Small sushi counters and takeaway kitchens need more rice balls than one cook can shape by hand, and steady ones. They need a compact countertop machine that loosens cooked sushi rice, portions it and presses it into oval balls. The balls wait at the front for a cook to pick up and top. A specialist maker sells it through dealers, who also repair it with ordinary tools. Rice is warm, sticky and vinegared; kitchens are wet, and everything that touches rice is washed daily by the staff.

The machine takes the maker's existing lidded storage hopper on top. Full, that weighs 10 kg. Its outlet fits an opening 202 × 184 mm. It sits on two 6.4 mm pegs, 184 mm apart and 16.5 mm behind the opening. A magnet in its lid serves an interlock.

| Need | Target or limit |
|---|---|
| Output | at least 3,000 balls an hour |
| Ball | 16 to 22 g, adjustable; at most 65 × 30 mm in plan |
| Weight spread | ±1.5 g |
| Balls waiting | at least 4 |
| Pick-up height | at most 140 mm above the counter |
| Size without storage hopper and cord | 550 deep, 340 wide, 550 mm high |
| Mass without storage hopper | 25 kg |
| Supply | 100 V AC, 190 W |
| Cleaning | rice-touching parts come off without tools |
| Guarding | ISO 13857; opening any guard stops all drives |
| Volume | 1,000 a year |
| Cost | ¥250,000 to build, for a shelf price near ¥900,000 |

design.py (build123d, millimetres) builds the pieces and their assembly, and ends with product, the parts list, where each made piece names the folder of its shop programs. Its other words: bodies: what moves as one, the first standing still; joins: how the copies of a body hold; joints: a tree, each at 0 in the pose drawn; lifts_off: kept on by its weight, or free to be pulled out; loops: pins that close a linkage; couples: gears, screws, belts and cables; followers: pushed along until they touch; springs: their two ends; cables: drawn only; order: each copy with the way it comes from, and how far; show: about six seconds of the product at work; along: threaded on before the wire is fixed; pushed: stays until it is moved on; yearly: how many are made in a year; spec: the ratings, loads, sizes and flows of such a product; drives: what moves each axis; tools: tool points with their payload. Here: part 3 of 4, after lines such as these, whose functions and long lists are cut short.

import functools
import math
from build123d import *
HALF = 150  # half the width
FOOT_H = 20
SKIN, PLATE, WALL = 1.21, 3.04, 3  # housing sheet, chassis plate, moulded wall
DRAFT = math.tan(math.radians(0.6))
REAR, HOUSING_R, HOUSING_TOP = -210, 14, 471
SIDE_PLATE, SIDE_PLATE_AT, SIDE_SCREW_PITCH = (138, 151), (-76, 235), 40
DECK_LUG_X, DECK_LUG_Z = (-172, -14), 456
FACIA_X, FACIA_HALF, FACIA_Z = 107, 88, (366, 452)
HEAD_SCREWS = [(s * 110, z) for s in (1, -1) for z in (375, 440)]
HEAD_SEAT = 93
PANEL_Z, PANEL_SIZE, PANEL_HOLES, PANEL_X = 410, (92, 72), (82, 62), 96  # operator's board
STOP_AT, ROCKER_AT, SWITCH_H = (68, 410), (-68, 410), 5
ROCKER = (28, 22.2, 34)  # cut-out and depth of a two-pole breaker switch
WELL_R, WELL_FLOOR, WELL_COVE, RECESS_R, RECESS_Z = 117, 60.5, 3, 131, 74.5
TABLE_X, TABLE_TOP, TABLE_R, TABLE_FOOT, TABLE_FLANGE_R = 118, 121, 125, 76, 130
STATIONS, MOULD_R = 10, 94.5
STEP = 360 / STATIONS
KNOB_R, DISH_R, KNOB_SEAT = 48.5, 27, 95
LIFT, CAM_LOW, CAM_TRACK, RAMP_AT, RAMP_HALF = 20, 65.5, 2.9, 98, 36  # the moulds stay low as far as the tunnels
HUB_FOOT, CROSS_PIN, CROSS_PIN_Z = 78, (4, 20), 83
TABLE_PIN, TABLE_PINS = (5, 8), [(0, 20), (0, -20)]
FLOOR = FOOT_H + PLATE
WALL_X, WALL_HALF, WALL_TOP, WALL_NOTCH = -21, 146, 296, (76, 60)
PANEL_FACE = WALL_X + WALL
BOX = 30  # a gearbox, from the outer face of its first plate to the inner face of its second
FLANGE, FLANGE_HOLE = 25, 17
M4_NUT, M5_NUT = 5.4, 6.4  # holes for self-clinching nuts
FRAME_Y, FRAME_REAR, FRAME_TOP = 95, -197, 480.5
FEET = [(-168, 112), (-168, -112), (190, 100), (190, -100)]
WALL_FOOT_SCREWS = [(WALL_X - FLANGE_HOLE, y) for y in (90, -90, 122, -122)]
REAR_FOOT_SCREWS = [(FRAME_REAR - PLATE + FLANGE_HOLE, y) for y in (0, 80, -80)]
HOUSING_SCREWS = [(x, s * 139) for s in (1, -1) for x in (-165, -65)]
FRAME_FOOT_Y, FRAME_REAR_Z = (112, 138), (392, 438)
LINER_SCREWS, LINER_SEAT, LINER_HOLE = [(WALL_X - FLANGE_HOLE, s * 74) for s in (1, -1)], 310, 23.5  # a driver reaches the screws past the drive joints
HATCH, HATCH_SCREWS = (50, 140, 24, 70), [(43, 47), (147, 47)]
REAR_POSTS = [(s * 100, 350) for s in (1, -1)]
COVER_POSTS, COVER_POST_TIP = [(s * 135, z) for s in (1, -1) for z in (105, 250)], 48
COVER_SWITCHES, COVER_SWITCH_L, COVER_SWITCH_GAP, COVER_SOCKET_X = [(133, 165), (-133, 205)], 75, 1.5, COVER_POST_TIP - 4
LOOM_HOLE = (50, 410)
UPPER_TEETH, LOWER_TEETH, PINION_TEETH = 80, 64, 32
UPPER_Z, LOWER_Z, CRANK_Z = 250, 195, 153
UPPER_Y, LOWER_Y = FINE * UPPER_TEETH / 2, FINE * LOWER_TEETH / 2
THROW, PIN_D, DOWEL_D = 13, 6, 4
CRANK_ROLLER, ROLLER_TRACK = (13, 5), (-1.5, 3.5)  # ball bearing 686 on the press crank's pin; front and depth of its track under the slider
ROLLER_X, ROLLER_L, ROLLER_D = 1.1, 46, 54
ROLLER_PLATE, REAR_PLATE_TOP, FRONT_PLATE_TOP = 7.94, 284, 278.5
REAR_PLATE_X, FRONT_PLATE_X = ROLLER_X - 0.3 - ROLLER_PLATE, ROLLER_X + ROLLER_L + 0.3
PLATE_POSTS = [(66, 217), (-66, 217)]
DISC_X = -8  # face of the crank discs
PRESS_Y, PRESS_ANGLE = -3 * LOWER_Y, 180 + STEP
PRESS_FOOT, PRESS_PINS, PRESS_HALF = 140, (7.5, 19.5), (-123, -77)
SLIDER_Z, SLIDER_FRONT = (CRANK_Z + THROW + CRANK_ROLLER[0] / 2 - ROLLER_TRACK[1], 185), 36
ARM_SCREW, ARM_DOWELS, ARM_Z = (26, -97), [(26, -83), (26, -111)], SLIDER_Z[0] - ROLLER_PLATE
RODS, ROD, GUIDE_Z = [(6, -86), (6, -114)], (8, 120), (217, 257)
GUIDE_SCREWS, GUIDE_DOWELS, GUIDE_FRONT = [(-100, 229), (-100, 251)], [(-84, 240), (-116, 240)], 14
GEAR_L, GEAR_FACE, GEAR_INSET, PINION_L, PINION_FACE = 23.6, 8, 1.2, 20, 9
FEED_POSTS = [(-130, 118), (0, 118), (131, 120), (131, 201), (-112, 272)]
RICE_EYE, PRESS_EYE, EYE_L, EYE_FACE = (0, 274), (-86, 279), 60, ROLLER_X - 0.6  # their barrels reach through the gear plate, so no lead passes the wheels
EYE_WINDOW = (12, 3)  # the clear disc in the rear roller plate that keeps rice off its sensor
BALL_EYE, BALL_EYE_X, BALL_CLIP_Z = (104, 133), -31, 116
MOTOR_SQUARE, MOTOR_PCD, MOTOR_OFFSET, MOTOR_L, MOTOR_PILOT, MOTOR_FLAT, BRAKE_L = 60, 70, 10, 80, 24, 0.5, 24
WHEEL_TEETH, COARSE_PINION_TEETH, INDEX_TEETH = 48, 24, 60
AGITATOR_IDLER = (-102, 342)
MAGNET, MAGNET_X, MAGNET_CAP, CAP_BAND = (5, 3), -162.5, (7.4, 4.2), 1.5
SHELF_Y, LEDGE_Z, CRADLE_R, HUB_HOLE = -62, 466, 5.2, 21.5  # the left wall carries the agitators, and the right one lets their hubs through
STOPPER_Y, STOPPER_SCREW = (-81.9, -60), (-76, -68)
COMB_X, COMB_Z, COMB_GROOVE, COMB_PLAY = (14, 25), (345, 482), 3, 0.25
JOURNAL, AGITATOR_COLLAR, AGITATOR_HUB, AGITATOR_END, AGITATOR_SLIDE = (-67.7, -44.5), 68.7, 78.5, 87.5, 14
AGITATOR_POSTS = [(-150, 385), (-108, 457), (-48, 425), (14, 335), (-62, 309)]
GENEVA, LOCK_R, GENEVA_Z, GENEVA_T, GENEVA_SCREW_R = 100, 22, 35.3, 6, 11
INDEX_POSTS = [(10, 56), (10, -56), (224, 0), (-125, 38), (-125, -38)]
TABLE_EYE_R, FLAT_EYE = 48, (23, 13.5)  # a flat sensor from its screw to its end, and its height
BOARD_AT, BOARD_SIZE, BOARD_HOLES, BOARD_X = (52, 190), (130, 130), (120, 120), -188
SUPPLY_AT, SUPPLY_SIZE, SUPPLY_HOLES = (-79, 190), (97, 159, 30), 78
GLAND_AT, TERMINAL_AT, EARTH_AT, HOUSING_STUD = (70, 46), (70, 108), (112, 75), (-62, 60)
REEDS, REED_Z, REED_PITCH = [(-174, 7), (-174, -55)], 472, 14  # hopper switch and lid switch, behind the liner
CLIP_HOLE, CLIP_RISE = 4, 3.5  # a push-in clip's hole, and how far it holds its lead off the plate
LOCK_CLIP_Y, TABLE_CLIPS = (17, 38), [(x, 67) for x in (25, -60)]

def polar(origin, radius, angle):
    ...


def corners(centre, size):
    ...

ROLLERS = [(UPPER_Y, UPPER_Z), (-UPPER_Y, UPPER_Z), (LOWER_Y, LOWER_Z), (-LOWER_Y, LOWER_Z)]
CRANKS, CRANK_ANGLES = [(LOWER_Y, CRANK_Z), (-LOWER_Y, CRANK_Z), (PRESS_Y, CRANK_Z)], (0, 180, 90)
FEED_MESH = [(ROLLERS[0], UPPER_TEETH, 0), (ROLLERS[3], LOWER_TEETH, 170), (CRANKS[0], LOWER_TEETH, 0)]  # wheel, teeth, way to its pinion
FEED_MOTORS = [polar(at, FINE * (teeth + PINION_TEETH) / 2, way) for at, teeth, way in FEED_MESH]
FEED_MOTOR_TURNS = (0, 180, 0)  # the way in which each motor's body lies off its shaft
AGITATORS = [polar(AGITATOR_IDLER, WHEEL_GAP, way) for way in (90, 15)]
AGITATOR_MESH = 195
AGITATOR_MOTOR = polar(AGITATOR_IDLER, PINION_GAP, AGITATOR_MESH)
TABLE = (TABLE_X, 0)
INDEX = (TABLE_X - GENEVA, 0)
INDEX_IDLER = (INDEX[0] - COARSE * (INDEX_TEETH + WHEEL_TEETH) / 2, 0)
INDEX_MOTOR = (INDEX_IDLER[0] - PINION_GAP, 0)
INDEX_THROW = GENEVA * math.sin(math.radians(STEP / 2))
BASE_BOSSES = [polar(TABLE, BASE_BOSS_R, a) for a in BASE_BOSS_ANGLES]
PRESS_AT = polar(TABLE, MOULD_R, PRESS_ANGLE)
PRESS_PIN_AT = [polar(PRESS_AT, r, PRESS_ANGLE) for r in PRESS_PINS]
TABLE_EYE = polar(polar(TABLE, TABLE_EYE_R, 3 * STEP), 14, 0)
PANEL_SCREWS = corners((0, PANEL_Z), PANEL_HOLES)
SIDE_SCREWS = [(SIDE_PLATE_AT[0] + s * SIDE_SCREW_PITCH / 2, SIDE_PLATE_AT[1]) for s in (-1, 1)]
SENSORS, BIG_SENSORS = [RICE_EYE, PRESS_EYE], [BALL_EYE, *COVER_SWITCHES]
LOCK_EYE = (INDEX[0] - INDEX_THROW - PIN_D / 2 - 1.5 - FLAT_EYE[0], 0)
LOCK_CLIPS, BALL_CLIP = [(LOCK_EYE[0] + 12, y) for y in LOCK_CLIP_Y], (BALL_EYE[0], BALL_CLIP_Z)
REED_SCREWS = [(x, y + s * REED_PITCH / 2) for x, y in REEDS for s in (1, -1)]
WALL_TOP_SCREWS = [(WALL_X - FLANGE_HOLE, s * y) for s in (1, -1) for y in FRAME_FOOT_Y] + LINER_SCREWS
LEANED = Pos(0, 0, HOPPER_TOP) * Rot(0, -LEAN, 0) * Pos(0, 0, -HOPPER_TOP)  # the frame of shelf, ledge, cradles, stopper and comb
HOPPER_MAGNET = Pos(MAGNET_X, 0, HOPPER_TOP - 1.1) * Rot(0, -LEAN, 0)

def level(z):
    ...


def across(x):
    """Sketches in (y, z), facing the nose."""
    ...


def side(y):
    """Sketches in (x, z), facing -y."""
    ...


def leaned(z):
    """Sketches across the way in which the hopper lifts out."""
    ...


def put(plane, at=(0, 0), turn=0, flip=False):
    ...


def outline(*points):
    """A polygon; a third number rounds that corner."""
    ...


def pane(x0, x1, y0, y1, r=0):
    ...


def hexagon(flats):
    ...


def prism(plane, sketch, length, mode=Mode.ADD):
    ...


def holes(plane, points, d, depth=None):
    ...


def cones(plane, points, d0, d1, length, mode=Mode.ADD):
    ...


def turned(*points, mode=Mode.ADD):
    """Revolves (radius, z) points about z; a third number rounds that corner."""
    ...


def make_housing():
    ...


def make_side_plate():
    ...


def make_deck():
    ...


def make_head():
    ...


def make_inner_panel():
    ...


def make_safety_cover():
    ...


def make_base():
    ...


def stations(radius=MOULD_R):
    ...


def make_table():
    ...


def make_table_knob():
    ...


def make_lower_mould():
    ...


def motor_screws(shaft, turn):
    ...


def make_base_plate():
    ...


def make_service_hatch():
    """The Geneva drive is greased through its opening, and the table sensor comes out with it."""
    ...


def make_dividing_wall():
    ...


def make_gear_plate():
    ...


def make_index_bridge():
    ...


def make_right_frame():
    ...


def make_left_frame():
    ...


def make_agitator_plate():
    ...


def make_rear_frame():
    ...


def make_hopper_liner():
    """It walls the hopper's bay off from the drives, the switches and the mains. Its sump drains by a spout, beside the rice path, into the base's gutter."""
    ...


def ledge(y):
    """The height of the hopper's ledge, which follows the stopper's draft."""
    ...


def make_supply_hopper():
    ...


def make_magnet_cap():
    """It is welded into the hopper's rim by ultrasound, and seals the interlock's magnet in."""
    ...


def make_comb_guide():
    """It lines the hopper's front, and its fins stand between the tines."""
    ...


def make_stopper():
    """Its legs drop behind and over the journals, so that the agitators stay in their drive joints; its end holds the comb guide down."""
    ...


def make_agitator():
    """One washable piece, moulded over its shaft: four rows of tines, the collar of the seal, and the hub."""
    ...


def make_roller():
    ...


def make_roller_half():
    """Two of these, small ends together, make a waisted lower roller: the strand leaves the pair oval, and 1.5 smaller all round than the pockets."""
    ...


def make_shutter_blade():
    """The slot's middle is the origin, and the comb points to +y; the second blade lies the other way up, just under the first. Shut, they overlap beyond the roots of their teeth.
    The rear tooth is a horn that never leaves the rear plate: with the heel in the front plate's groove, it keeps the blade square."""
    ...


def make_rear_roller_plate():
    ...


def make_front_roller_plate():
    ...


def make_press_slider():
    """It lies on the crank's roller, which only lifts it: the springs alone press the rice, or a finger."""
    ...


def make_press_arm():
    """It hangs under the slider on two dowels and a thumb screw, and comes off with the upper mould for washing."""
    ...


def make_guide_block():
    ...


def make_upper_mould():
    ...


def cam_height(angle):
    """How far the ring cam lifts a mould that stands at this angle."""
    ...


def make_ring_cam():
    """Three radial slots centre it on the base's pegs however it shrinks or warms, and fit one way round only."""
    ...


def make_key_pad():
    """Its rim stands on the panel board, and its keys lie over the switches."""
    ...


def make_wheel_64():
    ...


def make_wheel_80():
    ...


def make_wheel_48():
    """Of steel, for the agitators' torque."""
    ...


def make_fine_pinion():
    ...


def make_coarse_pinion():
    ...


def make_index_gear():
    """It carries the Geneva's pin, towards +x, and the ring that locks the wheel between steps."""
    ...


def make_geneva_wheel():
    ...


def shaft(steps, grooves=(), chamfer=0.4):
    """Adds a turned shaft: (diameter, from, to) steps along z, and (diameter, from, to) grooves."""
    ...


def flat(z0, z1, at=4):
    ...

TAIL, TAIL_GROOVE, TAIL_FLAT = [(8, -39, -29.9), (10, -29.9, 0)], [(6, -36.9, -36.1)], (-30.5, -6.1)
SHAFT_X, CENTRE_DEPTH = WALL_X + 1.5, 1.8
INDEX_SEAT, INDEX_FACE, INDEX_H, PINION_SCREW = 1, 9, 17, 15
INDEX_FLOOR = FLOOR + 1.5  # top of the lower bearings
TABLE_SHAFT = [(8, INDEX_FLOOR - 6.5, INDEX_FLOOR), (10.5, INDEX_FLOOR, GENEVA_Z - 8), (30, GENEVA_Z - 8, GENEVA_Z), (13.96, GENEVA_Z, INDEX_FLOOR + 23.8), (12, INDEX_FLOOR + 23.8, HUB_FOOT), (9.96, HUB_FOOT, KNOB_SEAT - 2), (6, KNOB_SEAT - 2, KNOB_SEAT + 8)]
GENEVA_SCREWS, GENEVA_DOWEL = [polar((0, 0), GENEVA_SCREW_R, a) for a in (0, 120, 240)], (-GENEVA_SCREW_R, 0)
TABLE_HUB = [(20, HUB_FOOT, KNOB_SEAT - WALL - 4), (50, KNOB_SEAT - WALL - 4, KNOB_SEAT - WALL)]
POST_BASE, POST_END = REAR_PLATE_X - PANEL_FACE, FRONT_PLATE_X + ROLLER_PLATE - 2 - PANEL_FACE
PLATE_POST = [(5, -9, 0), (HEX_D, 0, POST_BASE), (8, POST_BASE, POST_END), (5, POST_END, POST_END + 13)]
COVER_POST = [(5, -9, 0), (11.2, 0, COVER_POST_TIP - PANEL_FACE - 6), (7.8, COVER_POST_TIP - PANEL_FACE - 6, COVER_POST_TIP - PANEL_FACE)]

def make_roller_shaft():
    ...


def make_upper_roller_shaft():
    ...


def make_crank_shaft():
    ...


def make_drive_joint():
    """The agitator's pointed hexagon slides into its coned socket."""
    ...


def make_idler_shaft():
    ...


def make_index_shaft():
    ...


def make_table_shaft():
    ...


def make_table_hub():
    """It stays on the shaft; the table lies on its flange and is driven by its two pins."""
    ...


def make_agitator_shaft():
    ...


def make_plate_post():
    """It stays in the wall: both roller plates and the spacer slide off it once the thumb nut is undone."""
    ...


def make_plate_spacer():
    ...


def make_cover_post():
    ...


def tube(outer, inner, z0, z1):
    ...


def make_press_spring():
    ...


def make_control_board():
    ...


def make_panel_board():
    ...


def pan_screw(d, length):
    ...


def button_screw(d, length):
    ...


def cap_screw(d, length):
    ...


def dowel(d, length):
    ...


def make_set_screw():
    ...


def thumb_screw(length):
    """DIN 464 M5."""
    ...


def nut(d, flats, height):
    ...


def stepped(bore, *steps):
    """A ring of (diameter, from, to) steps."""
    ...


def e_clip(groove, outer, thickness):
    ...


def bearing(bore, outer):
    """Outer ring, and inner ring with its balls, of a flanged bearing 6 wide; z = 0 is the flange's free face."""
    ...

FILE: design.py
def crank_roller():
    """Outer ring, and inner ring with its balls, of the sealed bearing that rolls under the press slider."""
    d, width = CRANK_ROLLER
    with BuildPart() as outer_ring:
        turned((4.15, 0), (d / 2, 0, 0.15), (d / 2, width, 0.15), (4.15, width), (4.15, width - 1.15), (5.45, width - 1.15), (5.45, 1.15), (4.15, 1.15))
    return outer_ring.part, stepped(PIN_D, (8.2, 0, 1.2), (10.8, 1.2, width - 1.2), (8.2, width - 1.2, width))


def make_v_ring():
    """Its lip is drawn free, and is pressed back to z = 0; its body is stretched onto a 12 mm shaft."""
    with BuildPart() as part:
        turned((5.8, 1.6), (6.6, 1.6), (8.6, -0.7), (9.4, -0.7), (7.6, 2.2), (9, 2.2), (8.4, 4.5), (5.8, 4.5))
    return part.part


def make_agitator_seal():
    """A V-ring for a 20 mm shaft; z = 0 is its back, and its lip is drawn a little into the wall that it runs on."""
    with BuildPart() as part:
        turned((9.8, 0), (13.2, 0), (14, 3.6), (11.8, 3.6), (14, 6.7), (13, 6.7), (10.7, 4.7), (9.8, 4.7))
    return part.part


def make_gearmotor(brake=0):
    """60 mm square flange, four M4 on a 70 circle; the shaft stands 10 off the middle, along +z from the flange. With a brake of that length, the socket lies at the side."""
    half, x, end = MOTOR_SQUARE / 2, MOTOR_OFFSET, -MOTOR_L - brake
    keyed = outline((-4, -8), (4, -8), (4, -2), (5.5, -2), (5.5, 2), (4, 2), (4, 8), (-4, 8))  # socket with its keyed plug
    with BuildPart() as part:
        prism(level(-38), pane(x - half, x + half, -half, half, 4), 38)
        prism(level(8 - MOTOR_L), pane(x - half + 0.5, x + half - 0.5, 0.5 - half, half - 0.5, 14), MOTOR_L - 46)
        cones(level(end), [(x, 0)], 54, 56, 8)  # driver
        if brake:
            cones(level(end + 8), [(x, 0)], 56, 56, brake)
            prism(Plane((x - 24, 0, end + 5), x_dir=(0, 0, 1), z_dir=(-1, 0, 0)), keyed, 12)
        else:
            prism(Plane((x, 0, end - 8)), keyed, 8)
        cones(level(0), [(0, 0)], MOTOR_PILOT, MOTOR_PILOT, 2)
        holes(level(0), [(0, 0)], 10.1, 10)
        holes(level(0), motor_screws((0, 0), 0), 4, 10)
    return part.part


def make_gearmotor_shaft():
    with BuildPart() as part:
        shaft([(10, -9.9, 28)])
        flat(5, 29, 5 - MOTOR_FLAT)
    return part.part


def barrel_sensor(d, length):
    """Threaded all along; z = 0 is its cable end."""
    with BuildPart() as part:
        shaft([(d, 0, length)])
    return part.part


def make_flat_sensor():
    """z = 0 is its seat; it is screwed down by its ear."""
    end, height = FLAT_EYE
    with BuildPart() as part:
        prism(side(6), outline((-5, 0), (end, 0), (end, height, 1), (5, height, 1), (5, 4), (-5, 4)), 12)
        holes(level(0), [(0, 0)], 3.3)
    return part.part


def make_reed_switch():
    """A flat pack 23 x 14 x 6. Its screws lie on the y axis; the reed lies beside them, towards +x."""
    with BuildPart() as part:
        prism(side(11.5), outline((-4, 0), (10, 0), (10, 5.9, 1), (4, 5.9, 1), (4, 3), (-4, 3)), 23)
        holes(level(0), [(0, s * REED_PITCH / 2) for s in (1, -1)], 3.3)
    return part.part


def make_cable_clip():
    """It sticks on by z = 0; the cables run along x."""
    with BuildPart() as part:
        prism(level(0), pane(-9, 9, -9, 9, 2), 1.2)
        prism(across(-3), outline((-8, 0), (8, 0), (8, 11.4, 3), (-8, 11.4, 3)), 6)
        prism(across(-3), outline((-6.8, 1.2), (6.8, 1.2), (6.8, 10.2, 1.8), (-6.8, 10.2, 1.8)), 6, Mode.SUBTRACT)
    return part.part


def make_lead_clip():
    """Its split stem is pushed into a plate at z = 0, and its barb catches behind it; the lead runs along x, and snaps in through the slit."""
    with BuildPart() as part:
        prism(across(-3), outline((-4, 0), (4, 0), (4, 1.2), (2.8, 1.2), (2.8, CLIP_RISE + 2.8, 2.5), (-2.8, CLIP_RISE + 2.8, 2.5), (-2.8, 1.2), (-4, 1.2)), 6)
        holes(across(0), [(0, CLIP_RISE)], 3.2)
        prism(level(CLIP_RISE), pane(-4, 4, -0.6, 0.6), 4, Mode.SUBTRACT)
        stem, barb = CLIP_HOLE / 2 - 0.05, CLIP_HOLE / 2 + 0.35
        turned((0, 0), (stem, 0), (stem, -PLATE), (barb, -PLATE), (barb, -PLATE - 0.3), (1.4, -6), (0, -6))
        prism(level(-6), pane(-3, 3, -0.7, 0.7), 6, Mode.SUBTRACT)
    return part.part


def make_power_supply():
    w, h, d = SUPPLY_SIZE
    with BuildPart() as part:
        prism(level(0), pane(-w / 2, w / 2, -h / 2, h / 2, 1), d)
        prism(level(18), pane(-w / 2 + 4, w / 2 - 4, -h / 2, 14 - h / 2), d, Mode.SUBTRACT)  # step of the covered terminals
        with BuildSketch(level(d - 1)):
            with Locations((0, 8)):
                with GridLocations(1, 12, 1, 10):
                    Rectangle(w - 24, 4)
        extrude(amount=1, mode=Mode.SUBTRACT)
        holes(level(0), [(0, s * SUPPLY_HOLES / 2) for s in (1, -1)], 3, 5)
    return part.part


def make_terminal_block():
    with BuildPart() as part:
        prism(side(11), outline((-19, 0), (19, 0), (19, 4), (10, 4), (10, 18, 1.5), (-10, 18, 1.5), (-10, 4), (-19, 4)), 22)
        holes(level(0), [(-15, 0), (15, 0)], 3.4)
    return part.part


def make_gland():
    with BuildPart() as part:
        turned((0, -8), (8, -8), (8, 1), (7.6, 1), (7.6, 5.5), (10.6, 5.5), (10.6, 20), (7.6, 25), (0, 25))
        prism(level(0), hexagon(19), 3.5)
        holes(level(0), [(0, 0)], 7.6)
    return part.part


def make_mains_plug():
    with BuildPart() as part:
        prism(level(0), outline((0, -5), (14, -11, 5), (30, -11, 2), (30, 11, 2), (14, 11, 5), (0, 5)), 20)
        for y in (-6.35, 6.35):
            prism(level(9), pane(30, 46, y - 0.75, y + 0.75), 6.3)
        cones(across(30), [(0, 3.5)], 4.8, 4.8, 19)
    return part.part


def make_rocker():
    x, y, depth = ROCKER[0] / 2 - 0.1, ROCKER[1] / 2 - 0.1, ROCKER[2]
    with BuildPart() as part:
        prism(level(-depth), pane(-x, x, -y, y), depth)
        for s in (1, -1):  # spring catches
            prism(side(y), outline((s * (x - 1.6), -12), (s * (x - 0.7), -12), (s * (x - 0.7), -1), (s * x, -1), (s * x, 0), (s * (x - 1.6), 0)), 2 * y, Mode.SUBTRACT)
            prism(side(6), outline((s * (x - 0.1), -9), (s * (x + 0.6), -WALL - 0.3), (s * (x + 0.6), -WALL), (s * (x - 0.1), -WALL)), 12)
        prism(level(0), pane(-x - 2, x + 2, -y - 1.5, y + 1.5, 1), 2)
        prism(side(y - 2), outline((2 - x, 2), (x - 2, 2), (x - 2, 5), (0, 3), (2 - x, 3)), 2 * y - 4)
    return part.part


def make_stop_button():
    """For a 16 mm hole; z = 0 is the panel's face."""
    with BuildPart() as part:
        turned((0, -32), (7.2, -32), (7.2, -14), (8, -14), (8, 0), (11, 0), (11, 4), (7, 4), (7, 10), (14.5, 10), (14.5, 18, 5), (0, 20))
    return part.part


def make_foot():
    with BuildPart() as part:
        turned((2.2, FOOT_H), (15, FOOT_H), (12.5, 0, 2), (5.5, 0), (5.5, FOOT_H - 5), (2.2, FOOT_H - 5))
    return part.part


# ================================================================ places
def meshed(way, first_tooth, count, other):
    """The angle at which a tooth of a gear of other teeth stands, if that gear lies in direction way from a gear of count teeth."""
    return way + 180 + ((way - first_tooth) * count / 360 % 1 + 0.5) * 360 / other


def seated(plate, plane, points, flip=False):
    return [(plate, put(plane, at, flip=flip)) for at in points]

def frame_nuts(plate, s):
    return (seated(plate, across(FRAME_REAR + PLATE), [(s * (FRAME_Y + FLANGE_HOLE), z) for z in FRAME_REAR_Z]) + seated(plate, across(HEAD_SEAT - PLATE), [(s * y, z) for y, z in HEAD_SCREWS[:2]], True)
            + seated(plate, side(s * FRAME_Y), [(x, DECK_LUG_Z) for x in DECK_LUG_X], s < 0))


SHAFTS = list(zip(ROLLERS + CRANKS, (0, 0, 0, 0) + CRANK_ANGLES))
GEAR_PLATE_X = WALL_X - BOX - PLATE
NEAR, FAR = SHAFT_X - 6.22, SHAFT_X - 6.22 - GEAR_L  # ends of the wheels' hubs
PINION_INSET = GEAR_INSET - (PINION_FACE - GEAR_FACE) / 2
AGITATOR_NEAR = FRAME_Y + PLATE + 1.68  # the teeth lie next to the frame, close to the motor's bearing
INDEX_LOW = INDEX_FLOOR + 0.18
IDLER_TURN = 90 / WHEEL_TEETH
FEED_PHASES = [meshed(way, (90 if k != 1 else -90) / count, count, PINION_TEETH) for k, (at, count, way) in enumerate(FEED_MESH)]
AGITATOR_PHASE = meshed(AGITATOR_MESH, -90 / WHEEL_TEETH, WHEEL_TEETH, COARSE_PINION_TEETH)
INDEX_PHASE = meshed(180, 2 * IDLER_TURN, WHEEL_TEETH, COARSE_PINION_TEETH)
MOTOR_SEATS = [(across(GEAR_PLATE_X), at, turn, False) for at, turn in zip(FEED_MOTORS, FEED_MOTOR_TURNS)] + [(side(FRAME_Y), AGITATOR_MOTOR, 180, True), (level(FOOT_H + BOX + PLATE), INDEX_MOTOR, 180, True)]
MOTORS = [put(*seat) for seat in MOTOR_SEATS]
MOTOR_SHAFTS = [put(plane, at, phase, flip) for (plane, at, turn, flip), phase in zip(MOTOR_SEATS, FEED_PHASES + [AGITATOR_PHASE, INDEX_PHASE])]
PINIONS = [put(across(NEAR - GEAR_INSET if k == 1 else FAR + PINION_INSET), at, FEED_PHASES[k], k == 1) for k, at in enumerate(FEED_MOTORS)] + [
    put(side(AGITATOR_NEAR + PINION_INSET), AGITATOR_MOTOR, AGITATOR_PHASE, True), put(level(INDEX_LOW + PINION_INSET), INDEX_MOTOR, INDEX_PHASE)]
BIG_BEARINGS = [put(across(SHAFT_X), at) for at, turn in SHAFTS] + [put(side(FRAME_Y - 1.5), at) for at in AGITATORS]
SMALL_BEARINGS = ([put(across(GEAR_PLATE_X - 1.5), at, flip=True) for at, turn in SHAFTS] + [put(side(FRAME_Y + BOX + PLATE + 1.5), at, flip=True) for at in AGITATORS]
                  + [put(side(FRAME_Y + PLATE + 1.5), AGITATOR_IDLER, flip=True), put(side(FRAME_Y + BOX - 1.5), AGITATOR_IDLER)]
                  + [put(level(INDEX_FLOOR), at) for at in (INDEX_IDLER, INDEX, TABLE)] + [put(level(FOOT_H + BOX - 1.5), at, flip=True) for at in (INDEX_IDLER, INDEX)])
STANDOFFS = [put(across(WALL_X), at, flip=True) for at in FEED_POSTS] + [put(side(FRAME_Y), at, flip=True) for at in AGITATOR_POSTS] + [put(level(FOOT_H), at) for at in INDEX_POSTS]
CLIP_WAYS = (90, 90, 90, 90, -90, -90, -90, 90, 90)  # the side from which each E-clip is pushed on
REAR_BACK = FRAME_REAR - PLATE
PLUG_AT = (-284, 105)
NUTS = {  # self-clinching, each on the far side of its plate from the screw
    "Chassis nut": seated("Base plate-1", level(FLOOR), FEET + HOUSING_SCREWS + HATCH_SCREWS)
    + seated("Dividing wall-1", level(FLOOR + PLATE), WALL_FOOT_SCREWS) + seated("Dividing wall-1", level(WALL_TOP - PLATE), WALL_TOP_SCREWS, True) + seated("Dividing wall-1", across(WALL_X - PLATE), GUIDE_SCREWS, True)
    + seated("Rear frame-1", level(FLOOR + PLATE), REAR_FOOT_SCREWS) + seated("Rear frame-1", across(REAR_BACK), [EARTH_AT], True) + frame_nuts("Right frame-1", 1) + frame_nuts("Left frame-1", -1),
    "Clinch nut": seated("Housing-1", side(SKIN - HALF), SIDE_SCREWS, True) + seated("Dividing wall-1", across(WALL_X - PLATE), COVER_POSTS + PLATE_POSTS, True)}
AGITATOR_PLACES = [put(side(0), at, flip=True) for at in AGITATORS]
COMB_AT = LEANED * Pos(COMB_X[0] + COMB_PLAY, 0, COMB_Z[0]) * Rot(0, -math.degrees(math.atan(DRAFT)), 0)
CRANK_ROLLER_AT = put(across(DISC_X + 0.5), polar(CRANKS[2], THROW, CRANK_ANGLES[2]))
ROD_FOOT = PRESS_EYE[1] + 5 - ROD[1]  # the press sensor sees the rod's end only at the top of the stroke
MAINS_X, MAINS_Y, SUPPLY_SIDE = FRAME_REAR + 10, -134, SUPPLY_AT[0] - SUPPLY_SIZE[0] / 2
LOOM_Y, LOOM_CLIPS = 135.5, [(AGITATORS[1][0], (AGITATORS[0][1] + AGITATORS[1][1]) / 2), (-125, 356)]  # the head's leads are held between the drive joints' ends, and go down ahead of the pinion
CABLE_CLIPS = (seated("Power supply-1", side(SUPPLY_SIDE), [(MAINS_X + 3.5, z) for z in (140, 250)])
               + [("Agitator plate-1", put(side(FRAME_Y + BOX + PLATE), at, turn, True)) for at, turn in zip(LOOM_CLIPS, (0, 90))])
LEAD_CLIPS = [("Gear plate-1", put(across(WALL_X - BOX), BALL_CLIP, 90)), *[("Index bridge-1", put(level(FOOT_H + BOX), at, 90, True)) for at in LOCK_CLIPS], *seated("Base plate-1", level(FLOOR), TABLE_CLIPS)]
EYE_X, COVER_SWITCH_X = EYE_FACE - EYE_L, COVER_SOCKET_X - COVER_SWITCH_GAP - COVER_SWITCH_L
WINDOW_X = REAR_PLATE_X + ROLLER_PLATE - EYE_WINDOW[1]
RICE_EYE_X = WINDOW_X - 0.5 - EYE_L

# Sockets on the control board, from its middle.
MOTOR_SOCKETS = dict(zip(("agitator", "upper", "lower", "index", "shutter"), [(-35, 48 - 16 * k) for k in range(5)]))
SIGNAL_SOCKETS = dict(zip(("panel", "stop", "reed", "cover", "rice", "press", "ball", "table"), [(48, 49 - 14 * k) for k in range(8)]))
SOCKETS = {**MOTOR_SOCKETS, **SIGNAL_SOCKETS, "supply": (-10, -54), "lid": (28, 35), "lock": (26, -49), "left cover": (30, 21), "brake": (6, -58)}
PANEL_SOCKET = (20, -29)

if __name__ == "__main__":
    lower_mould, roller, agitator, blade, v_ring, agitator_seal = make_lower_mould(), make_roller(), make_agitator(), make_shutter_blade(), make_v_ring(), make_agitator_seal()
    lower_shaft, upper_shaft, crank_shaft, drive_joint, idler_shaft, agitator_shaft = make_roller_shaft(), make_upper_roller_shaft(), make_crank_shaft(), make_drive_joint(), make_idler_shaft(), make_agitator_shaft()
    wheel_48, wheel_64, wheel_80, fine_pinion, coarse_pinion = make_wheel_48(), make_wheel_64(), make_wheel_80(), make_fine_pinion(), make_coarse_pinion()
    plate_post, spacer, cover_post, spring, flat_eye = make_plate_post(), make_plate_spacer(), make_cover_post(), make_press_spring(), make_flat_sensor()
    gearmotor, gearmotor_shaft, set_screw, foot = make_gearmotor(), make_gearmotor_shaft(), make_set_screw(), make_foot()
    big, small, table_bearing, follower = bearing(10, 22), bearing(8, 19), bearing(12, 24), crank_roller()
    clip, standoff, eye, eye_nut, big_eye_nut = e_clip(6, 12, 0.7), tube(7.1, 5, 0, BOX), barrel_sensor(8, EYE_L), nut(8, 13, 4), nut(12, 18, 6)
    thumb_nut, clinch, grommet = stepped(5, (10, 0, 6.5), (20, 6.5, 11.5)), stepped(5, (M5_NUT, -0.9, 0), (8.7, 0, 2)), stepped(12, (17.4, -1.5, 0), (16, 0, PLATE), (20, PLATE, PLATE + 1.5))
    insert, board_post, rear_post = tube(5, 4, -6, 0), tube(4.2, 3, 0, 12), tube(7.1, 5, 0, 12)
    roller_half, chassis_nut, reed, cable_clip, toothed = make_roller_half(), stepped(4, (M4_NUT, -0.9, 0), (7.9, 0, 2)), make_reed_switch(), make_cable_clip(), tube(8, 4.3, 0, 0.5)
    cover_switch, lead_clip = barrel_sensor(12, COVER_SWITCH_L), make_lead_clip()
    assembly = Compound(children=[
        Location() * make_base_plate(),  # Base plate-1
        Location() * make_housing(),  # Housing-1
        put(side(-HALF), SIDE_PLATE_AT) * make_side_plate(),  # Side plate-1
        Location() * make_deck(),  # Deck-1
        Location() * make_head(),  # Head-1
        Location() * make_inner_panel(),  # Inner panel-1
        Location() * make_safety_cover(),  # Safety cover-1
        Location() * make_base(),  # Base-1
        Location() * make_dividing_wall(),  # Dividing wall-1
        Location() * make_gear_plate(),  # Gear plate-1
        Location() * make_index_bridge(),  # Index bridge-1
        Location() * make_right_frame(),  # Right frame-1
        Location() * make_left_frame(),  # Left frame-1
        Location() * make_agitator_plate(),  # Agitator plate-1
        Location() * make_rear_frame(),  # Rear frame-1
        Location() * make_hopper_liner(),  # Hopper liner-1
        Location() * make_service_hatch(),  # Service hatch-1
        *[put(level(FOOT_H - PLATE), at, flip=True) * pan_screw(4, 8) for at in HATCH_SCREWS],  # Hatch screw
        Pos(*TABLE) * make_table(),  # Table-1
        Pos(*TABLE, KNOB_SEAT) * make_table_knob(),  # Table knob-1
        put(level(KNOB_SEAT), TABLE, flip=True) * tube(7, 6, -8, 0),  # Knob insert-1
        *[Pos(*TABLE, CAM_LOW + cam_height(k * STEP)) * place * lower_mould for k, place in enumerate(stations())],  # Lower mould
        Pos(*TABLE) * make_ring_cam(),  # Ring cam-1
        Pos(*TABLE) * make_table_shaft(),  # Table shaft-1
        Pos(*TABLE) * make_table_hub(),  # Table hub-1
        *[Pos(*TABLE, TABLE_HUB[1][1]) * Pos(*at) * dowel(*TABLE_PIN) for at in TABLE_PINS],  # Table pin
        put(across(TABLE_X - CROSS_PIN[1] / 2), (0, CROSS_PIN_Z)) * tube(CROSS_PIN[0], 2.4, 0, CROSS_PIN[1]),  # Cross pin-1
        Pos(*TABLE, GENEVA_Z) * make_geneva_wheel(),  # Geneva wheel-1
        *[Pos(*TABLE, GENEVA_Z + GENEVA_T) * Pos(*at) * cap_screw(4, 12) for at in GENEVA_SCREWS],  # Geneva screw
        Pos(*TABLE, GENEVA_Z - GENEVA_T) * Pos(*GENEVA_DOWEL) * dowel(DOWEL_D, 2 * GENEVA_T),  # Geneva dowel-1
        put(level(INDEX_FLOOR + INDEX_SEAT), INDEX, 180) * make_index_gear(),  # Index gear-1
        put(level(INDEX_FLOOR), INDEX) * make_index_shaft(),  # Index shaft-1
        Pos(INDEX[0] - INDEX_THROW, 0, INDEX_FLOOR + INDEX_SEAT + 0.5) * dowel(PIN_D, 20),  # Index pin-1
        Location() * make_supply_hopper(),  # Supply hopper-1
        HOPPER_MAGNET * dowel(*MAGNET),  # Hopper magnet-1
        HOPPER_MAGNET * make_magnet_cap(),  # Magnet cap-1
        put(leaned(ledge(STOPPER_SCREW[1]) - 0.1), STOPPER_SCREW) * tube(8, 5, -10, 0),  # Hopper insert-1
        LEANED * make_stopper(),  # Stopper-1
        put(leaned(LEDGE_Z + 3.32), STOPPER_SCREW) * thumb_screw(10),  # Stopper screw-1
        COMB_AT * make_comb_guide(),  # Comb guide-1
        *[place * agitator_shaft for place in AGITATOR_PLACES],  # Agitator shaft
        *[place * agitator for place in AGITATOR_PLACES],  # Agitator
        *[place * Pos(0, 0, AGITATOR_COLLAR) * agitator_seal for place in AGITATOR_PLACES],  # Agitator seal
        *[put(side(FRAME_Y - 1.5), at) * drive_joint for at in AGITATORS],  # Drive joint
        *[place * idler_shaft for place in (put(side(AGITATOR_NEAR - 0.1), AGITATOR_IDLER, flip=True), put(level(INDEX_FLOOR), INDEX_IDLER, IDLER_TURN))],  # Idler shaft
        *[place * wheel_48 for place in [put(side(AGITATOR_NEAR), at, flip=True) for at in (*AGITATORS, AGITATOR_IDLER)] + [put(level(INDEX_LOW), INDEX_IDLER, IDLER_TURN)]],  # Wheel 48
        *[put(across(SHAFT_X), at) * upper_shaft for at in ROLLERS[:2]],  # Upper roller shaft
        *[put(across(SHAFT_X), at) * lower_shaft for at in ROLLERS[2:]],  # Roller shaft
        *[put(across(ROLLER_X + ROLLER_L / 2), at) * roller for at in ROLLERS[:2]],  # Roller
        *[put(across(ROLLER_X + ROLLER_L / 2), at, flip=rear) * roller_half for at in ROLLERS[2:] for rear in (True, False)],  # Roller half
        *[put(across(SHAFT_X), at, turn) * crank_shaft for at, turn in SHAFTS[4:]],  # Crank shaft
        *[put(across(DISC_X - 4.5), polar(at, THROW, turn)) * dowel(PIN_D, 10) for at, turn in SHAFTS[4:]],  # Crank pin
        CRANK_ROLLER_AT * follower[0],  # Crank roller-1
        CRANK_ROLLER_AT * follower[1],  # Crank roller ring-1
        *[put(across(FAR), at) * wheel_80 for at in ROLLERS[:2]],  # Wheel 80
        *[place * wheel_64 for place in [put(across(NEAR), at, flip=True) for at in ROLLERS[2:]] + [put(across(FAR), at, turn) for at, turn in SHAFTS[4:]]],  # Wheel 64
        *[place * v_ring for place in [put(across(PANEL_FACE), at) for at, turn in SHAFTS] + [put(level(WELL_FLOOR + 11.5), TABLE)]],  # V-ring
        *[place * Pos(0, 0, TAIL_GROOVE[0][1] + 0.05) * Rot(0, 0, way + 180) * clip for place, way in zip(BIG_BEARINGS, CLIP_WAYS)],  # Shaft clip
        *[Pos(0, s * (LOWER_Y + THROW), CRANK_Z) * Rot(180 * (s > 0), 0, 0) * blade for s in (1, -1)],  # Shutter blade
        put(across(REAR_PLATE_X)) * make_rear_roller_plate(),  # Rear roller plate-1
        put(across(FRONT_PLATE_X)) * make_front_roller_plate(),  # Front roller plate-1
        *[put(across(PANEL_FACE), at) * plate_post for at in PLATE_POSTS],  # Plate post
        *[put(across(REAR_PLATE_X + ROLLER_PLATE), at) * spacer for at in PLATE_POSTS],  # Plate spacer
        *[put(across(FRONT_PLATE_X + ROLLER_PLATE), at) * thumb_nut for at in PLATE_POSTS],  # Thumb nut
        *[put(across(PANEL_FACE), at) * cover_post for at in COVER_POSTS],  # Cover post
        *[put(across(COVER_POST_TIP), at) * dowel(8, 3) for at in COVER_POSTS],  # Cover magnet
        Location() * make_press_slider(),  # Press slider-1
        *[Pos(*at, ROD_FOOT) * dowel(*ROD) for at in RODS],  # Press rod
        *[Pos(*at, SLIDER_Z[0] - 6) * dowel(DOWEL_D, 16) for at in ARM_DOWELS],  # Arm dowel
        Location() * make_press_arm(),  # Press arm-1
        Pos(*ARM_SCREW, SLIDER_Z[1]) * thumb_screw(25),  # Arm screw-1
        Location() * make_guide_block(),  # Guide block-1
        *[put(across(GUIDE_FRONT), at) * cap_screw(4, 40) for at in GUIDE_SCREWS],  # Guide screw
        *[put(across(WALL_X - PLATE - 0.5), at) * dowel(DOWEL_D, 16) for at in GUIDE_DOWELS],  # Guide dowel
        put(level(PRESS_FOOT), PRESS_AT, PRESS_ANGLE) * make_upper_mould(),  # Upper mould-1
        *[Pos(*at, ARM_Z) * insert for at in PRESS_PIN_AT],  # Mould insert
        *[Pos(*at, SLIDER_Z[0]) * pan_screw(4, 14) for at in PRESS_PIN_AT],  # Mould screw
        *[Pos(*at, SLIDER_Z[1]) * spring for at in RODS],  # Press spring
        *[place * gearmotor for place in MOTORS[:2]],  # Roller motor
        *[place * gearmotor_shaft for place in MOTOR_SHAFTS[:2]],  # Roller motor shaft
        MOTORS[2] * make_gearmotor(BRAKE_L),  # Shutter motor-1
        MOTOR_SHAFTS[2] * gearmotor_shaft,  # Shutter motor shaft-1
        MOTORS[4] * gearmotor,  # Cycle motor-1
        MOTOR_SHAFTS[4] * gearmotor_shaft,  # Cycle motor shaft-1
        MOTORS[3] * gearmotor,  # Agitator motor-1
        MOTOR_SHAFTS[3] * gearmotor_shaft,  # Agitator motor shaft-1
        *[place * Pos(*at, PLATE) * button_screw(4, 10) for place in MOTORS for at in motor_screws((0, 0), 0)],  # Motor screw
        *[place * fine_pinion for place in PINIONS[:3]],  # Fine pinion
        *[place * coarse_pinion for place in PINIONS[3:]],  # Coarse pinion
        *[place * put(across(9.5), (0, PINION_SCREW)) * set_screw for place in PINIONS],  # Set screw
        *[place * big[0] for place in BIG_BEARINGS],  # Front bearing
        *[place * big[1] for place in BIG_BEARINGS],  # Front bearing ring
        *[place * small[0] for place in SMALL_BEARINGS],  # Rear bearing
        *[place * small[1] for place in SMALL_BEARINGS],  # Rear bearing ring
        put(level(FOOT_H + BOX - 1.5), TABLE, flip=True) * table_bearing[0],  # Table bearing-1
        put(level(FOOT_H + BOX - 1.5), TABLE, flip=True) * table_bearing[1],  # Table bearing ring-1
        *[place * standoff for place in STANDOFFS],  # Standoff
        *[place * Pos(0, 0, BOX + PLATE) * button_screw(5, 10) for place in STANDOFFS],  # Standoff screw
        *[Pos(*at) * foot for at in FEET],  # Foot
        *[put(level(FOOT_H - 5), at, flip=True) * pan_screw(4, 10) for at in FEET],  # Foot screw
        *[put(level(FOOT_H), at, flip=True) * pan_screw(4, 8) for at in WALL_FOOT_SCREWS + REAR_FOOT_SCREWS],  # Floor screw
        *[put(level(FLOOR), at, flip=True) * insert for at in BASE_BOSSES],  # Base insert
        *[put(level(FOOT_H), at, flip=True) * pan_screw(4, 8) for at in BASE_BOSSES],  # Base screw
        *[place * pan_screw(4, 8) for s in (1, -1) for place in [put(level(WALL_TOP + PLATE), (WALL_X - FLANGE_HOLE, s * y)) for y in FRAME_FOOT_Y] + [put(across(REAR_BACK), (s * (FRAME_Y + FLANGE_HOLE), z), flip=True) for z in FRAME_REAR_Z]],  # Frame screw
        *[put(level(LINER_SEAT), at) * pan_screw(4, 20) for at in LINER_SCREWS],  # Liner screw
        *[put(across(HEAD_SEAT + WALL), at) * pan_screw(4, 8) for at in HEAD_SCREWS],  # Head screw
        *[put(side(s * (FRAME_Y + PLATE + 2.7)), (x, DECK_LUG_Z), flip=s > 0) * pan_screw(4, 8) for s in (1, -1) for x in DECK_LUG_X],  # Deck screw
        *[put(level(FOOT_H - SKIN), at, flip=True) * pan_screw(4, 8) for at in HOUSING_SCREWS],  # Housing screw
        *[put(across(REAR + SKIN + 12), at, flip=True) * rear_post for at in REAR_POSTS],  # Rear standoff
        *[put(across(REAR), at, flip=True) * pan_screw(5, 8) for at in REAR_POSTS],  # Rear screw
        *[place * clinch for plate, place in NUTS["Clinch nut"]],  # Clinch nut
        *[place * chassis_nut for plate, place in NUTS["Chassis nut"]],  # Chassis nut
        *[put(side(-HALF - SKIN), at) * pan_screw(5, 6) for at in SIDE_SCREWS],  # Side screw
        put(across(BOARD_X), BOARD_AT) * make_control_board(),  # Control board-1
        *[put(across(BOARD_X - 12), at) * board_post for at in corners(BOARD_AT, BOARD_HOLES)],  # Board standoff
        *[put(across(BOARD_X + 1.6), at) * pan_screw(3, 6) for at in corners(BOARD_AT, BOARD_HOLES)],  # Board screw
        put(across(FRAME_REAR), SUPPLY_AT) * make_power_supply(),  # Power supply-1
        *[put(across(REAR_BACK), (SUPPLY_AT[0], SUPPLY_AT[1] + s * SUPPLY_HOLES / 2), flip=True) * pan_screw(3, 6) for s in (1, -1)],  # Supply screw
        put(across(FRAME_REAR), TERMINAL_AT) * make_terminal_block(),  # Terminal block-1
        *[put(across(FRAME_REAR + 4), (TERMINAL_AT[0] + s * 15, TERMINAL_AT[1])) * pan_screw(3, 8) for s in (1, -1)],  # Terminal screw
        *[place * toothed for place in (put(across(FRAME_REAR), EARTH_AT), put(across(REAR + SKIN), HOUSING_STUD))],  # Toothed washer
        put(across(FRAME_REAR + 0.5), EARTH_AT) * tube(9, 4.3, 0, 2.4),  # Earth lug-1
        put(across(FRAME_REAR + 2.9), EARTH_AT) * pan_screw(4, 8),  # Earth screw-1
        put(across(REAR), HOUSING_STUD) * dowel(4, 8),  # Earth stud-1
        put(across(REAR + SKIN + 0.5), HOUSING_STUD) * tube(9, 4.3, 0, 0.8),  # Housing lug-1
        put(across(REAR + SKIN + 1.3), HOUSING_STUD) * nut(4, 7, 3.2),  # Earth nut-1
        *[place * Rot(0, 0, 90 * (plate == "Power supply-1")) * cable_clip for plate, place in CABLE_CLIPS],  # Cable clip
        *[place * lead_clip for plate, place in LEAD_CLIPS],  # Lead clip
        put(across(REAR_BACK), GLAND_AT, flip=True) * make_gland(),  # Cord gland-1
        put(across(FRAME_REAR), GLAND_AT) * nut(16, 22, 5),  # Gland nut-1
        put(level(0), PLUG_AT, 90) * make_mains_plug(),  # Mains plug-1
        *[put(side(s * FRAME_Y), LOOM_HOLE, flip=s > 0) * grommet for s in (1, -1)],  # Grommet
        put(across(PANEL_X - 1.6), (0, PANEL_Z)) * make_panel_board(),  # Panel board-1
        put(across(PANEL_X), (0, PANEL_Z)) * make_key_pad(),  # Key pad-1
        *[put(across(PANEL_X - 1.6), at, flip=True) * pan_screw(2.9, 9.5) for at in PANEL_SCREWS],  # Panel screw
        put(across(FACIA_X), ROCKER_AT, 90) * make_rocker(),  # Main switch-1
        put(across(FACIA_X), STOP_AT) * make_stop_button(),  # Stop button-1
        put(across(FACIA_X - WALL), STOP_AT, flip=True) * nut(16, 19, 5),  # Stop button nut-1
        put(across(RICE_EYE_X), RICE_EYE) * eye,  # Light sensor-1
        put(across(WINDOW_X), RICE_EYE) * dowel(*EYE_WINDOW),  # Sensor window-1
        put(across(BALL_EYE_X), BALL_EYE) * barrel_sensor(12, 40),  # Ball sensor-1
        *[put(across(x), BALL_EYE, 30) * big_eye_nut for x in (PANEL_FACE, WALL_X - PLATE - 6)],  # Ball sensor nut
        put(across(EYE_X), PRESS_EYE) * eye,  # Press sensor-1
        *[put(across(COVER_SWITCH_X), at) * cover_switch for at in COVER_SWITCHES],  # Cover switch
        *[put(across(x), at, 30) * big_eye_nut for x in (PANEL_FACE, WALL_X - PLATE - 6) for at in COVER_SWITCHES],  # Cover switch nut
        *[put(across(COVER_SOCKET_X), at) * dowel(8, 7) for at in COVER_SWITCHES],  # Cover actuator
        *[put(across(x), at, 30) * eye_nut for x in (PANEL_FACE, WALL_X - PLATE - 4) for at in SENSORS],  # Sensor nut
        put(level(FOOT_H), TABLE_EYE, 180) * flat_eye,  # Table sensor-1
        put(level(FOOT_H + 4), TABLE_EYE) * pan_screw(3, 8),  # Table sensor screw-1
        put(level(FOOT_H + BOX), LOCK_EYE, flip=True) * flat_eye,  # Lock sensor-1
        put(level(FOOT_H + BOX - 4), LOCK_EYE, flip=True) * pan_screw(3, 8),  # Lock sensor screw-1
        put(level(REED_Z), REEDS[0]) * reed,  # Hopper switch-1
        put(level(REED_Z), REEDS[1]) * reed,  # Lid switch-1
        *[put(level(REED_Z), at, flip=True) * pan_screw(2.9, 9.5) for at in REED_SCREWS],  # Switch screw
    ])


# ================================================================ product
CREAM, WHITE, ZINC, STEEL = "#d6d3bc plastic", "#f4f2f6 plastic", "zinc steel", "stainless steel"
X, Y, Z = [1, 0, 0], [0, 1, 0], [0, 0, 1]
BACK, LEFT, DOWN, LIFT_OUT = [-1, 0, 0], [0, -1, 0], [0, 0, -1], list(leaned(0).z_dir)


def copies(name, *numbers):
    """copies("Pin", 3) is Pin-1 to Pin-3, and copies("Pin", 4, 6) is Pin-4 to Pin-6."""
    first, last = numbers if len(numbers) > 1 else (1, *numbers)
    return [f"{name}-{k}" for k in range(first, last + 1)]


def made(material, finish, *names, **more):
    return {name: {"folder": name.lower().replace(" ", "_"), "material": material, "finish": finish, **more} for name in names}


def bought(what, *names, **more):
    return {name: {"bought": what, **more} for name in names}


def thread(d, pitch, start, end, male=True):
    return {"male": male, "d": d, "pitch": pitch, "from": list(start), "to": list(end)}


def motor(name, what, grams):
    tapped = [thread(4, 0.7, (*at, 0), (*at, -10), False) for at in motor_screws((0, 0), 0)]
    return {**bought(what, name, finish="dark grey paint", material="aluminium", grams=grams, threads=tapped), **bought(what, name + " shaft", finish="steel", material="steel", grams=25)}


def ball_bearing(name, what, grams):
    return {**bought(what, name, finish="steel", material="steel", grams=grams * 0.7), **bought(what, name + " ring", finish="steel", material="steel", grams=grams * 0.3)}


def step(names, way, travel):
    return {"put": [names] if isinstance(names, str) else names, "from": way, "travel": travel}


def bearings(name, numbers, way):
    return [step([f"{name}-{k}", f"{name} ring-{k}"], way, 12) for k in numbers]


def clinched(plate):
    """The steps that press a plate's nuts in, each from its own side."""
    ways = {}
    for name, nuts in NUTS.items():
        for k, (owner, place) in enumerate(nuts, 1):
            if owner == plate:
                ways.setdefault(tuple(round(v) for v in Plane(place).z_dir), []).append(f"{name}-{k}")
    return [step(names, list(way), 6) for way, names in ways.items()]


def motor_steps(k, way):
    """Motor k goes on its plate from way; its screws and pinion follow from the other side."""
    other = [-v for v in way]
    side_way = (PINIONS[k] * Pos(1, 0, 0)).position - PINIONS[k].position
    return [step([MOTOR_NAMES[k][0], MOTOR_NAMES[k][1]], way, 35), step(copies("Motor screw", 4 * k + 1, 4 * k + 4), other, 15), step(MOTOR_NAMES[k][2], other, 30), step(f"Set screw-{k + 1}", list(side_way), 8)]


def hinge(name, at, axis):
    return {"name": name, "type": "hinge", "on": "frame", "moves": name, "at": list(at), "axis": axis}


def geared(follows, drive, ratio, *between):
    return {"follows": follows, "drive": drive, "ratio": ratio, "between": list(between)}

def lead(d, finish, *points):
    """A cable along straight runs between points, with its corners rounded."""
    points = [Vector(p) for p in points]
    ways = [(b - a).normalized() for a, b in zip(points, points[1:])]
    through = [(points[0], ways[0])]
    for corner, before, after in zip(points[1:], ways, ways[1:]):
        reach = 4 * d * math.tan(math.radians(before.get_angle(after)) / 2)
        through += [(corner - before * reach, before), (corner + after * reach, after)]
    through.append((points[-1], ways[-1]))
    through = [p for k, p in enumerate(through) if k in (0, len(through) - 1) or min((p[0] - through[k - 1][0]).length, (p[0] - through[-1][0]).length) > 1]
    return {"d": d, "finish": finish, "through": [["frame", list(at), list(way)] for at, way in through]}


def socket(name, x):
    """The last two points of a cable that plugs into the control board."""
    y, z = BOARD_AT[0] + SOCKETS[name][0], BOARD_AT[1] + SOCKETS[name][1]
    return (x, y, z), (BOARD_X + 1.6, y, z)


def loom(aside):
    """The points of a lead from the right grommet, through the clips on the agitator plate, to below that plate; it lies aside from the clips' middle."""
    (front, height), (rear, _) = LOOM_CLIPS
    return [(x, LOOM_Y, z + aside) for x, z in (LOOM_HOLE, (front + 25, height), (rear - aside, height), (rear - aside, WALL_TOP))]


def plug(k, run):
    """The first two points of motor k's cable."""
    return [tuple((MOTORS[k] * Pos(MOTOR_OFFSET, 0, -MOTOR_L - 8 - out)).position) for out in (0, run)]


MOTOR_NAMES = [("Roller motor-1", "Roller motor shaft-1", "Fine pinion-1"), ("Roller motor-2", "Roller motor shaft-2", "Fine pinion-2"), ("Shutter motor-1", "Shutter motor shaft-1", "Fine pinion-3"),
               ("Agitator motor-1", "Agitator motor shaft-1", "Coarse pinion-1"), ("Cycle motor-1", "Cycle motor shaft-1", "Coarse pinion-2")]
MOTOR_BODIES = ["upper motor", "lower motor", "shutter motor", "agitator motor", "index motor"]
FEED_BODIES = ["upper rollers", "upper left roller", "lower rollers", "lower left roller", "shutter", "left crank", "press crank"]
FEED_SHAFTS = copies("Upper roller shaft", 2) + copies("Roller shaft", 2) + copies("Crank shaft", 3)
FEED_WHEELS = copies("Wheel 80", 2) + copies("Wheel 64", 5)
FEED_WORK = [["Roller-1"], ["Roller-2"], copies("Roller half", 2), copies("Roller half", 3, 4), ["Crank pin-1"], ["Crank pin-2"], ["Crank pin-3", "Crank roller ring-1"]]
SMALL_SEATS = [(plate, shaft_name) for plate, names in (("Gear plate-1", FEED_SHAFTS), ("Agitator plate-1", copies("Drive joint", 2)), ("Right frame-1", ["Idler shaft-1"]), ("Agitator plate-1", ["Idler shaft-1"]),
               ("Base plate-1", ["Idler shaft-2", "Index shaft-1", "Table shaft-1"]), ("Index bridge-1", ["Idler shaft-2", "Index shaft-1"])) for shaft_name in names]
BIG_SEATS = [("Dividing wall-1", name) for name in FEED_SHAFTS] + [("Right frame-1", name) for name in copies("Drive joint", 2)]
MOULD_PLACES = [(*polar(TABLE, MOULD_R, k * STEP), CAM_LOW + cam_height(k * STEP)) for k in range(STATIONS)]
GREY, BLACK, EARTH = "grey plastic", "black rubber", "green plastic"
SUPPLY_END, LUG_X, ROCKER_END = SUPPLY_AT[1] - SUPPLY_SIZE[1] / 2, FRAME_REAR + 2.9, FACIA_X - ROCKER[2]
REED_ENDS = [(x + 7, y + s * 11.5, REED_Z + 3) for (x, y), s in zip(REEDS, (-1, 1))]
BRAKE_AT, DRIVER_AT = (tuple((MOTORS[2] * Pos(MOTOR_OFFSET - out, 0, z)).position) for out, z in ((28, -MOTOR_L), (36, 5 - MOTOR_L - BRAKE_L)))
CLIP_X, LOCK_LEAD_Z, TABLE_LEAD_Z = WALL_X - BOX + CLIP_RISE, FOOT_H + BOX - CLIP_RISE, FLOOR + CLIP_RISE

product = {
    "name": "Sushi rice ball former",
    "yearly": 1000,
    "pieces": {
        **made("steel DC01", "#d3cfc4 paint", "Housing"),
        **made("stainless steel 304", "chrome", "Side plate"),
        **made("stainless steel 304", STEEL, "Press arm", "Press spring"),
        **made("mild steel S235", ZINC, "Base plate", "Service hatch"),
        **made("aluminium 5052-O", "aluminium", "Dividing wall", "Right frame", "Left frame", "Rear frame"),
        **made("ABS V0", CREAM, "Deck", "Head", "Inner panel", "Hopper liner", "Base"),
        **made("ABS", CREAM, "Safety cover"),
        **made("acetal (POM)", WHITE, "Table", "Ring cam", "Agitator", "Stopper", "Shutter blade", "Guide block", "Plate spacer", "Wheel 64", "Wheel 80"),
        **made("HDPE", "#f3f0e6 plastic", "Lower mould", "Upper mould"),
        **made("PP", "#f3f0e6 plastic", "Table knob", "Roller", "Roller half"),
        **made("PP", "#dfe0d8 plastic", "Supply hopper"),
        **made("PP", "#aeb2aa plastic", "Comb guide"),
        **made("PP", "black plastic", "Magnet cap"),
        **made("silicone", "#6f8796 plastic", "Key pad"),
        **made("aluminium 6061-T6", "dark grey paint", "Rear roller plate", "Front roller plate"),
        **made("aluminium 6061-T6", "aluminium", "Press slider", "Gear plate", "Index bridge", "Agitator plate"),
        **made("steel C45", "blackened steel", "Fine pinion", "Coarse pinion", "Wheel 48", "Index gear", "Geneva wheel"),
        **made("stainless steel 303", STEEL, "Upper roller shaft", "Roller shaft", "Crank shaft", "Drive joint", "Idler shaft", "Index shaft", "Agitator shaft", "Table hub"),
        **made("stainless steel 303", STEEL, "Table shaft", threads=[thread(6, 1, (0, 0, TABLE_SHAFT[-1][2]), (0, 0, TABLE_SHAFT[-1][1]))]),
        **made("stainless steel 303", STEEL, "Plate post", threads=[thread(5, 0.8, (0, 0, PLATE_POST[0][1]), (0, 0, -1.3)), thread(5, 0.8, (0, 0, PLATE_POST[-1][2]), (0, 0, POST_END + 1.5))]),
        **made("stainless steel 430", STEEL, "Cover post", threads=[thread(5, 0.8, (0, 0, COVER_POST[0][1]), (0, 0, -1.3))]),
        **made("FR4", "green", "Control board", "Panel board"),
        **motor("Roller motor", "brushless DC gear motor 24 V 15 W, 30:1, 60 mm flange, reversible driver built in", 800),
        **motor("Cycle motor", "brushless DC gear motor 24 V 15 W, 15:1, 60 mm flange, reversible driver built in", 780),
        **motor("Shutter motor", "brushless DC gear motor 24 V 15 W, 15:1, 60 mm flange, reversible driver built in, with a spring-applied brake of 0.1 N m, 24 V 3 W", 1000),
        **motor("Agitator motor", "brushless DC gear motor 24 V 30 W, 100:1, 60 mm flange, reversible driver built in, its torque limit set to 5.5 N m", 950),
        **ball_bearing("Front bearing", "sealed stainless flanged ball bearing F6900-2RS 10 x 22 x 6", 11),
        **ball_bearing("Rear bearing", "sealed flanged ball bearing F698-2RS 8 x 19 x 6", 8),
        **ball_bearing("Table bearing", "sealed stainless flanged ball bearing F6901-2RS 12 x 24 x 6", 12),
        **ball_bearing("Crank roller", "sealed stainless ball bearing 686-2RS 6 x 13 x 5, food-grade grease", 2.7),
        **bought("V-ring seal V-12A, FKM", "V-ring", finish=BLACK, material="rubber FKM", grams=0.6),
        **bought("V-ring seal V-20A, food-grade FKM", "Agitator seal", finish=BLACK, material="rubber FKM", grams=2),
        **bought("rubber foot 30 x 20 with a moulded-in washer", "Foot", finish=BLACK, material="rubber", grams=14),
        **bought("rubber grommet 12 x 16", "Grommet", finish=BLACK, material="rubber", grams=1),
        **bought("enclosed power supply 100 V AC to 24 V 6.5 A 150 W, fused, with terminal cover", "Power supply", finish="aluminium", material="aluminium", grams=480,
                 threads=[thread(3, 0.5, (0, s * SUPPLY_HOLES / 2, 0), (0, s * SUPPLY_HOLES / 2, 5), False) for s in (1, -1)]),
        **bought("terminal block, 3 brass poles under a plastic cover, 250 V 15 A", "Terminal block", finish="black plastic", material="brass", grams=28),
        **bought("toothed lock washer DIN 6798 A M4", "Toothed washer", finish=ZINC, material="steel", grams=0.14),
        **bought("three ring terminals M4, tinned copper", "Earth lug", finish="steel", material="copper", grams=0.9),
        **bought("ring terminal M4, tinned copper", "Housing lug", finish="steel", material="copper", grams=0.3),
        **bought("self-adhesive cable clip 18 x 18, nylon", "Cable clip", finish=WHITE, material="PA6", grams=0.7),
        **bought("push-in clip for a 3 mm lead, nylon, with a barbed stem for a 4 mm hole in a 3 mm plate", "Lead clip", finish=WHITE, material="PA6", grams=0.25),
        **bought("slotted spring pin ISO 8752 4 x 20, stainless", "Cross pin", finish=STEEL, material="stainless steel", grams=1.2),
        **bought("mains plug 125 V 7 A with earth pin", "Mains plug", finish="black plastic", material="PVC", grams=25),
        **bought("rocker switch with circuit protector, 2 poles, 250 V 3 A, snap-in", "Main switch", finish="black plastic", material="PA6", grams=28),
        **bought("emergency stop button 16 mm, latching, 1 NC, 24 V 1 A", "Stop button", finish="#c0281e plastic", material="PA6", grams=22, threads=[thread(16, 1, (0, 0, 0), (0, 0, -14))]),
        **bought("diffuse photoelectric sensor M8 x 1, 60 long, range settable to 100 mm, 24 V, NPN", "Light sensor", finish=STEEL, material="stainless steel", grams=18, threads=[thread(8, 1, (0, 0, 0), (0, 0, EYE_L))]),
        **bought("photoelectric sensor M12 x 1 with background suppression, range set to 170 mm, 24 V, NPN", "Ball sensor", finish=STEEL, material="stainless steel", grams=22, threads=[thread(12, 1, (0, 0, 0), (0, 0, 40))]),
        **bought("inductive sensor M8 x 1, 60 long, non-flush, range 4 mm, 24 V, NPN", "Press sensor", finish=STEEL, material="stainless steel", grams=18, threads=[thread(8, 1, (0, 0, 0), (0, 0, EYE_L))]),
        **bought("coded magnetic safety switch M12 x 1, sealed, 24 V 0.5 A, surely shut within 3 mm and surely open from 8 mm", "Cover switch", finish=STEEL, material="stainless steel", grams=35,
                 threads=[thread(12, 1, (0, 0, 0), (0, 0, COVER_SWITCH_L))]),
        **bought("coded magnet 8 x 7 for the safety switch, potted", "Cover actuator", finish="black plastic", material="PBT", grams=1.5),
        **bought("flat inductive sensor, top-sensing, 24 V, NPN", "Table sensor", finish="black plastic", material="PBT", grams=8),
        **bought("flat inductive sensor, front-sensing, range 4 mm, 24 V, NPN", "Lock sensor", finish="black plastic", material="PBT", grams=8),
        **bought("reed switch in a flat case, 1 NO, 24 V 0.5 A", "Hopper switch", "Lid switch", finish="black plastic", material="PBT", grams=5),
        **bought("clear polycarbonate disc 12 x 3", "Sensor window", finish="#dfe9ec plastic", material="PC", grams=0.4),
        **bought("MAGNET 8x3", "Cover magnet"),
        **bought("MAGNET 5x3", "Hopper magnet"),  # grade N42H, good to 120 C
        **bought("GLAND M16", "Cord gland"),
        **bought("gland lock nut M16 x 1.5", "Gland nut", finish="black plastic", material="PA6", grams=1.3, threads=[thread(16, 1.5, (0, 0, 0), (0, 0, 5), False)]),
        **bought("ISO2338 6x10", "Crank pin", finish=STEEL, material="stainless steel"),
        **bought("hardened dowel pin ISO 8734 6 x 20", "Index pin", finish="steel", material="steel", grams=4.4),
        **bought("ISO2338 8x120", "Press rod", finish=STEEL, material="stainless steel"),
        **bought("ISO2338 4x16", "Arm dowel", "Guide dowel", finish=STEEL, material="stainless steel"),
        **bought("ISO2338 5x8", "Table pin", finish=STEEL, material="stainless steel"),
        **bought("ISO2338 4x12", "Geneva dowel"),
        **bought("DIN6799 6", "Shaft clip"),
        **bought("knurled thumb screw DIN 464 M5 x 10, stainless", "Stopper screw", finish=STEEL, material="stainless steel", grams=16, threads=[thread(5, 0.8, (0, 0, 0), (0, 0, -10))]),
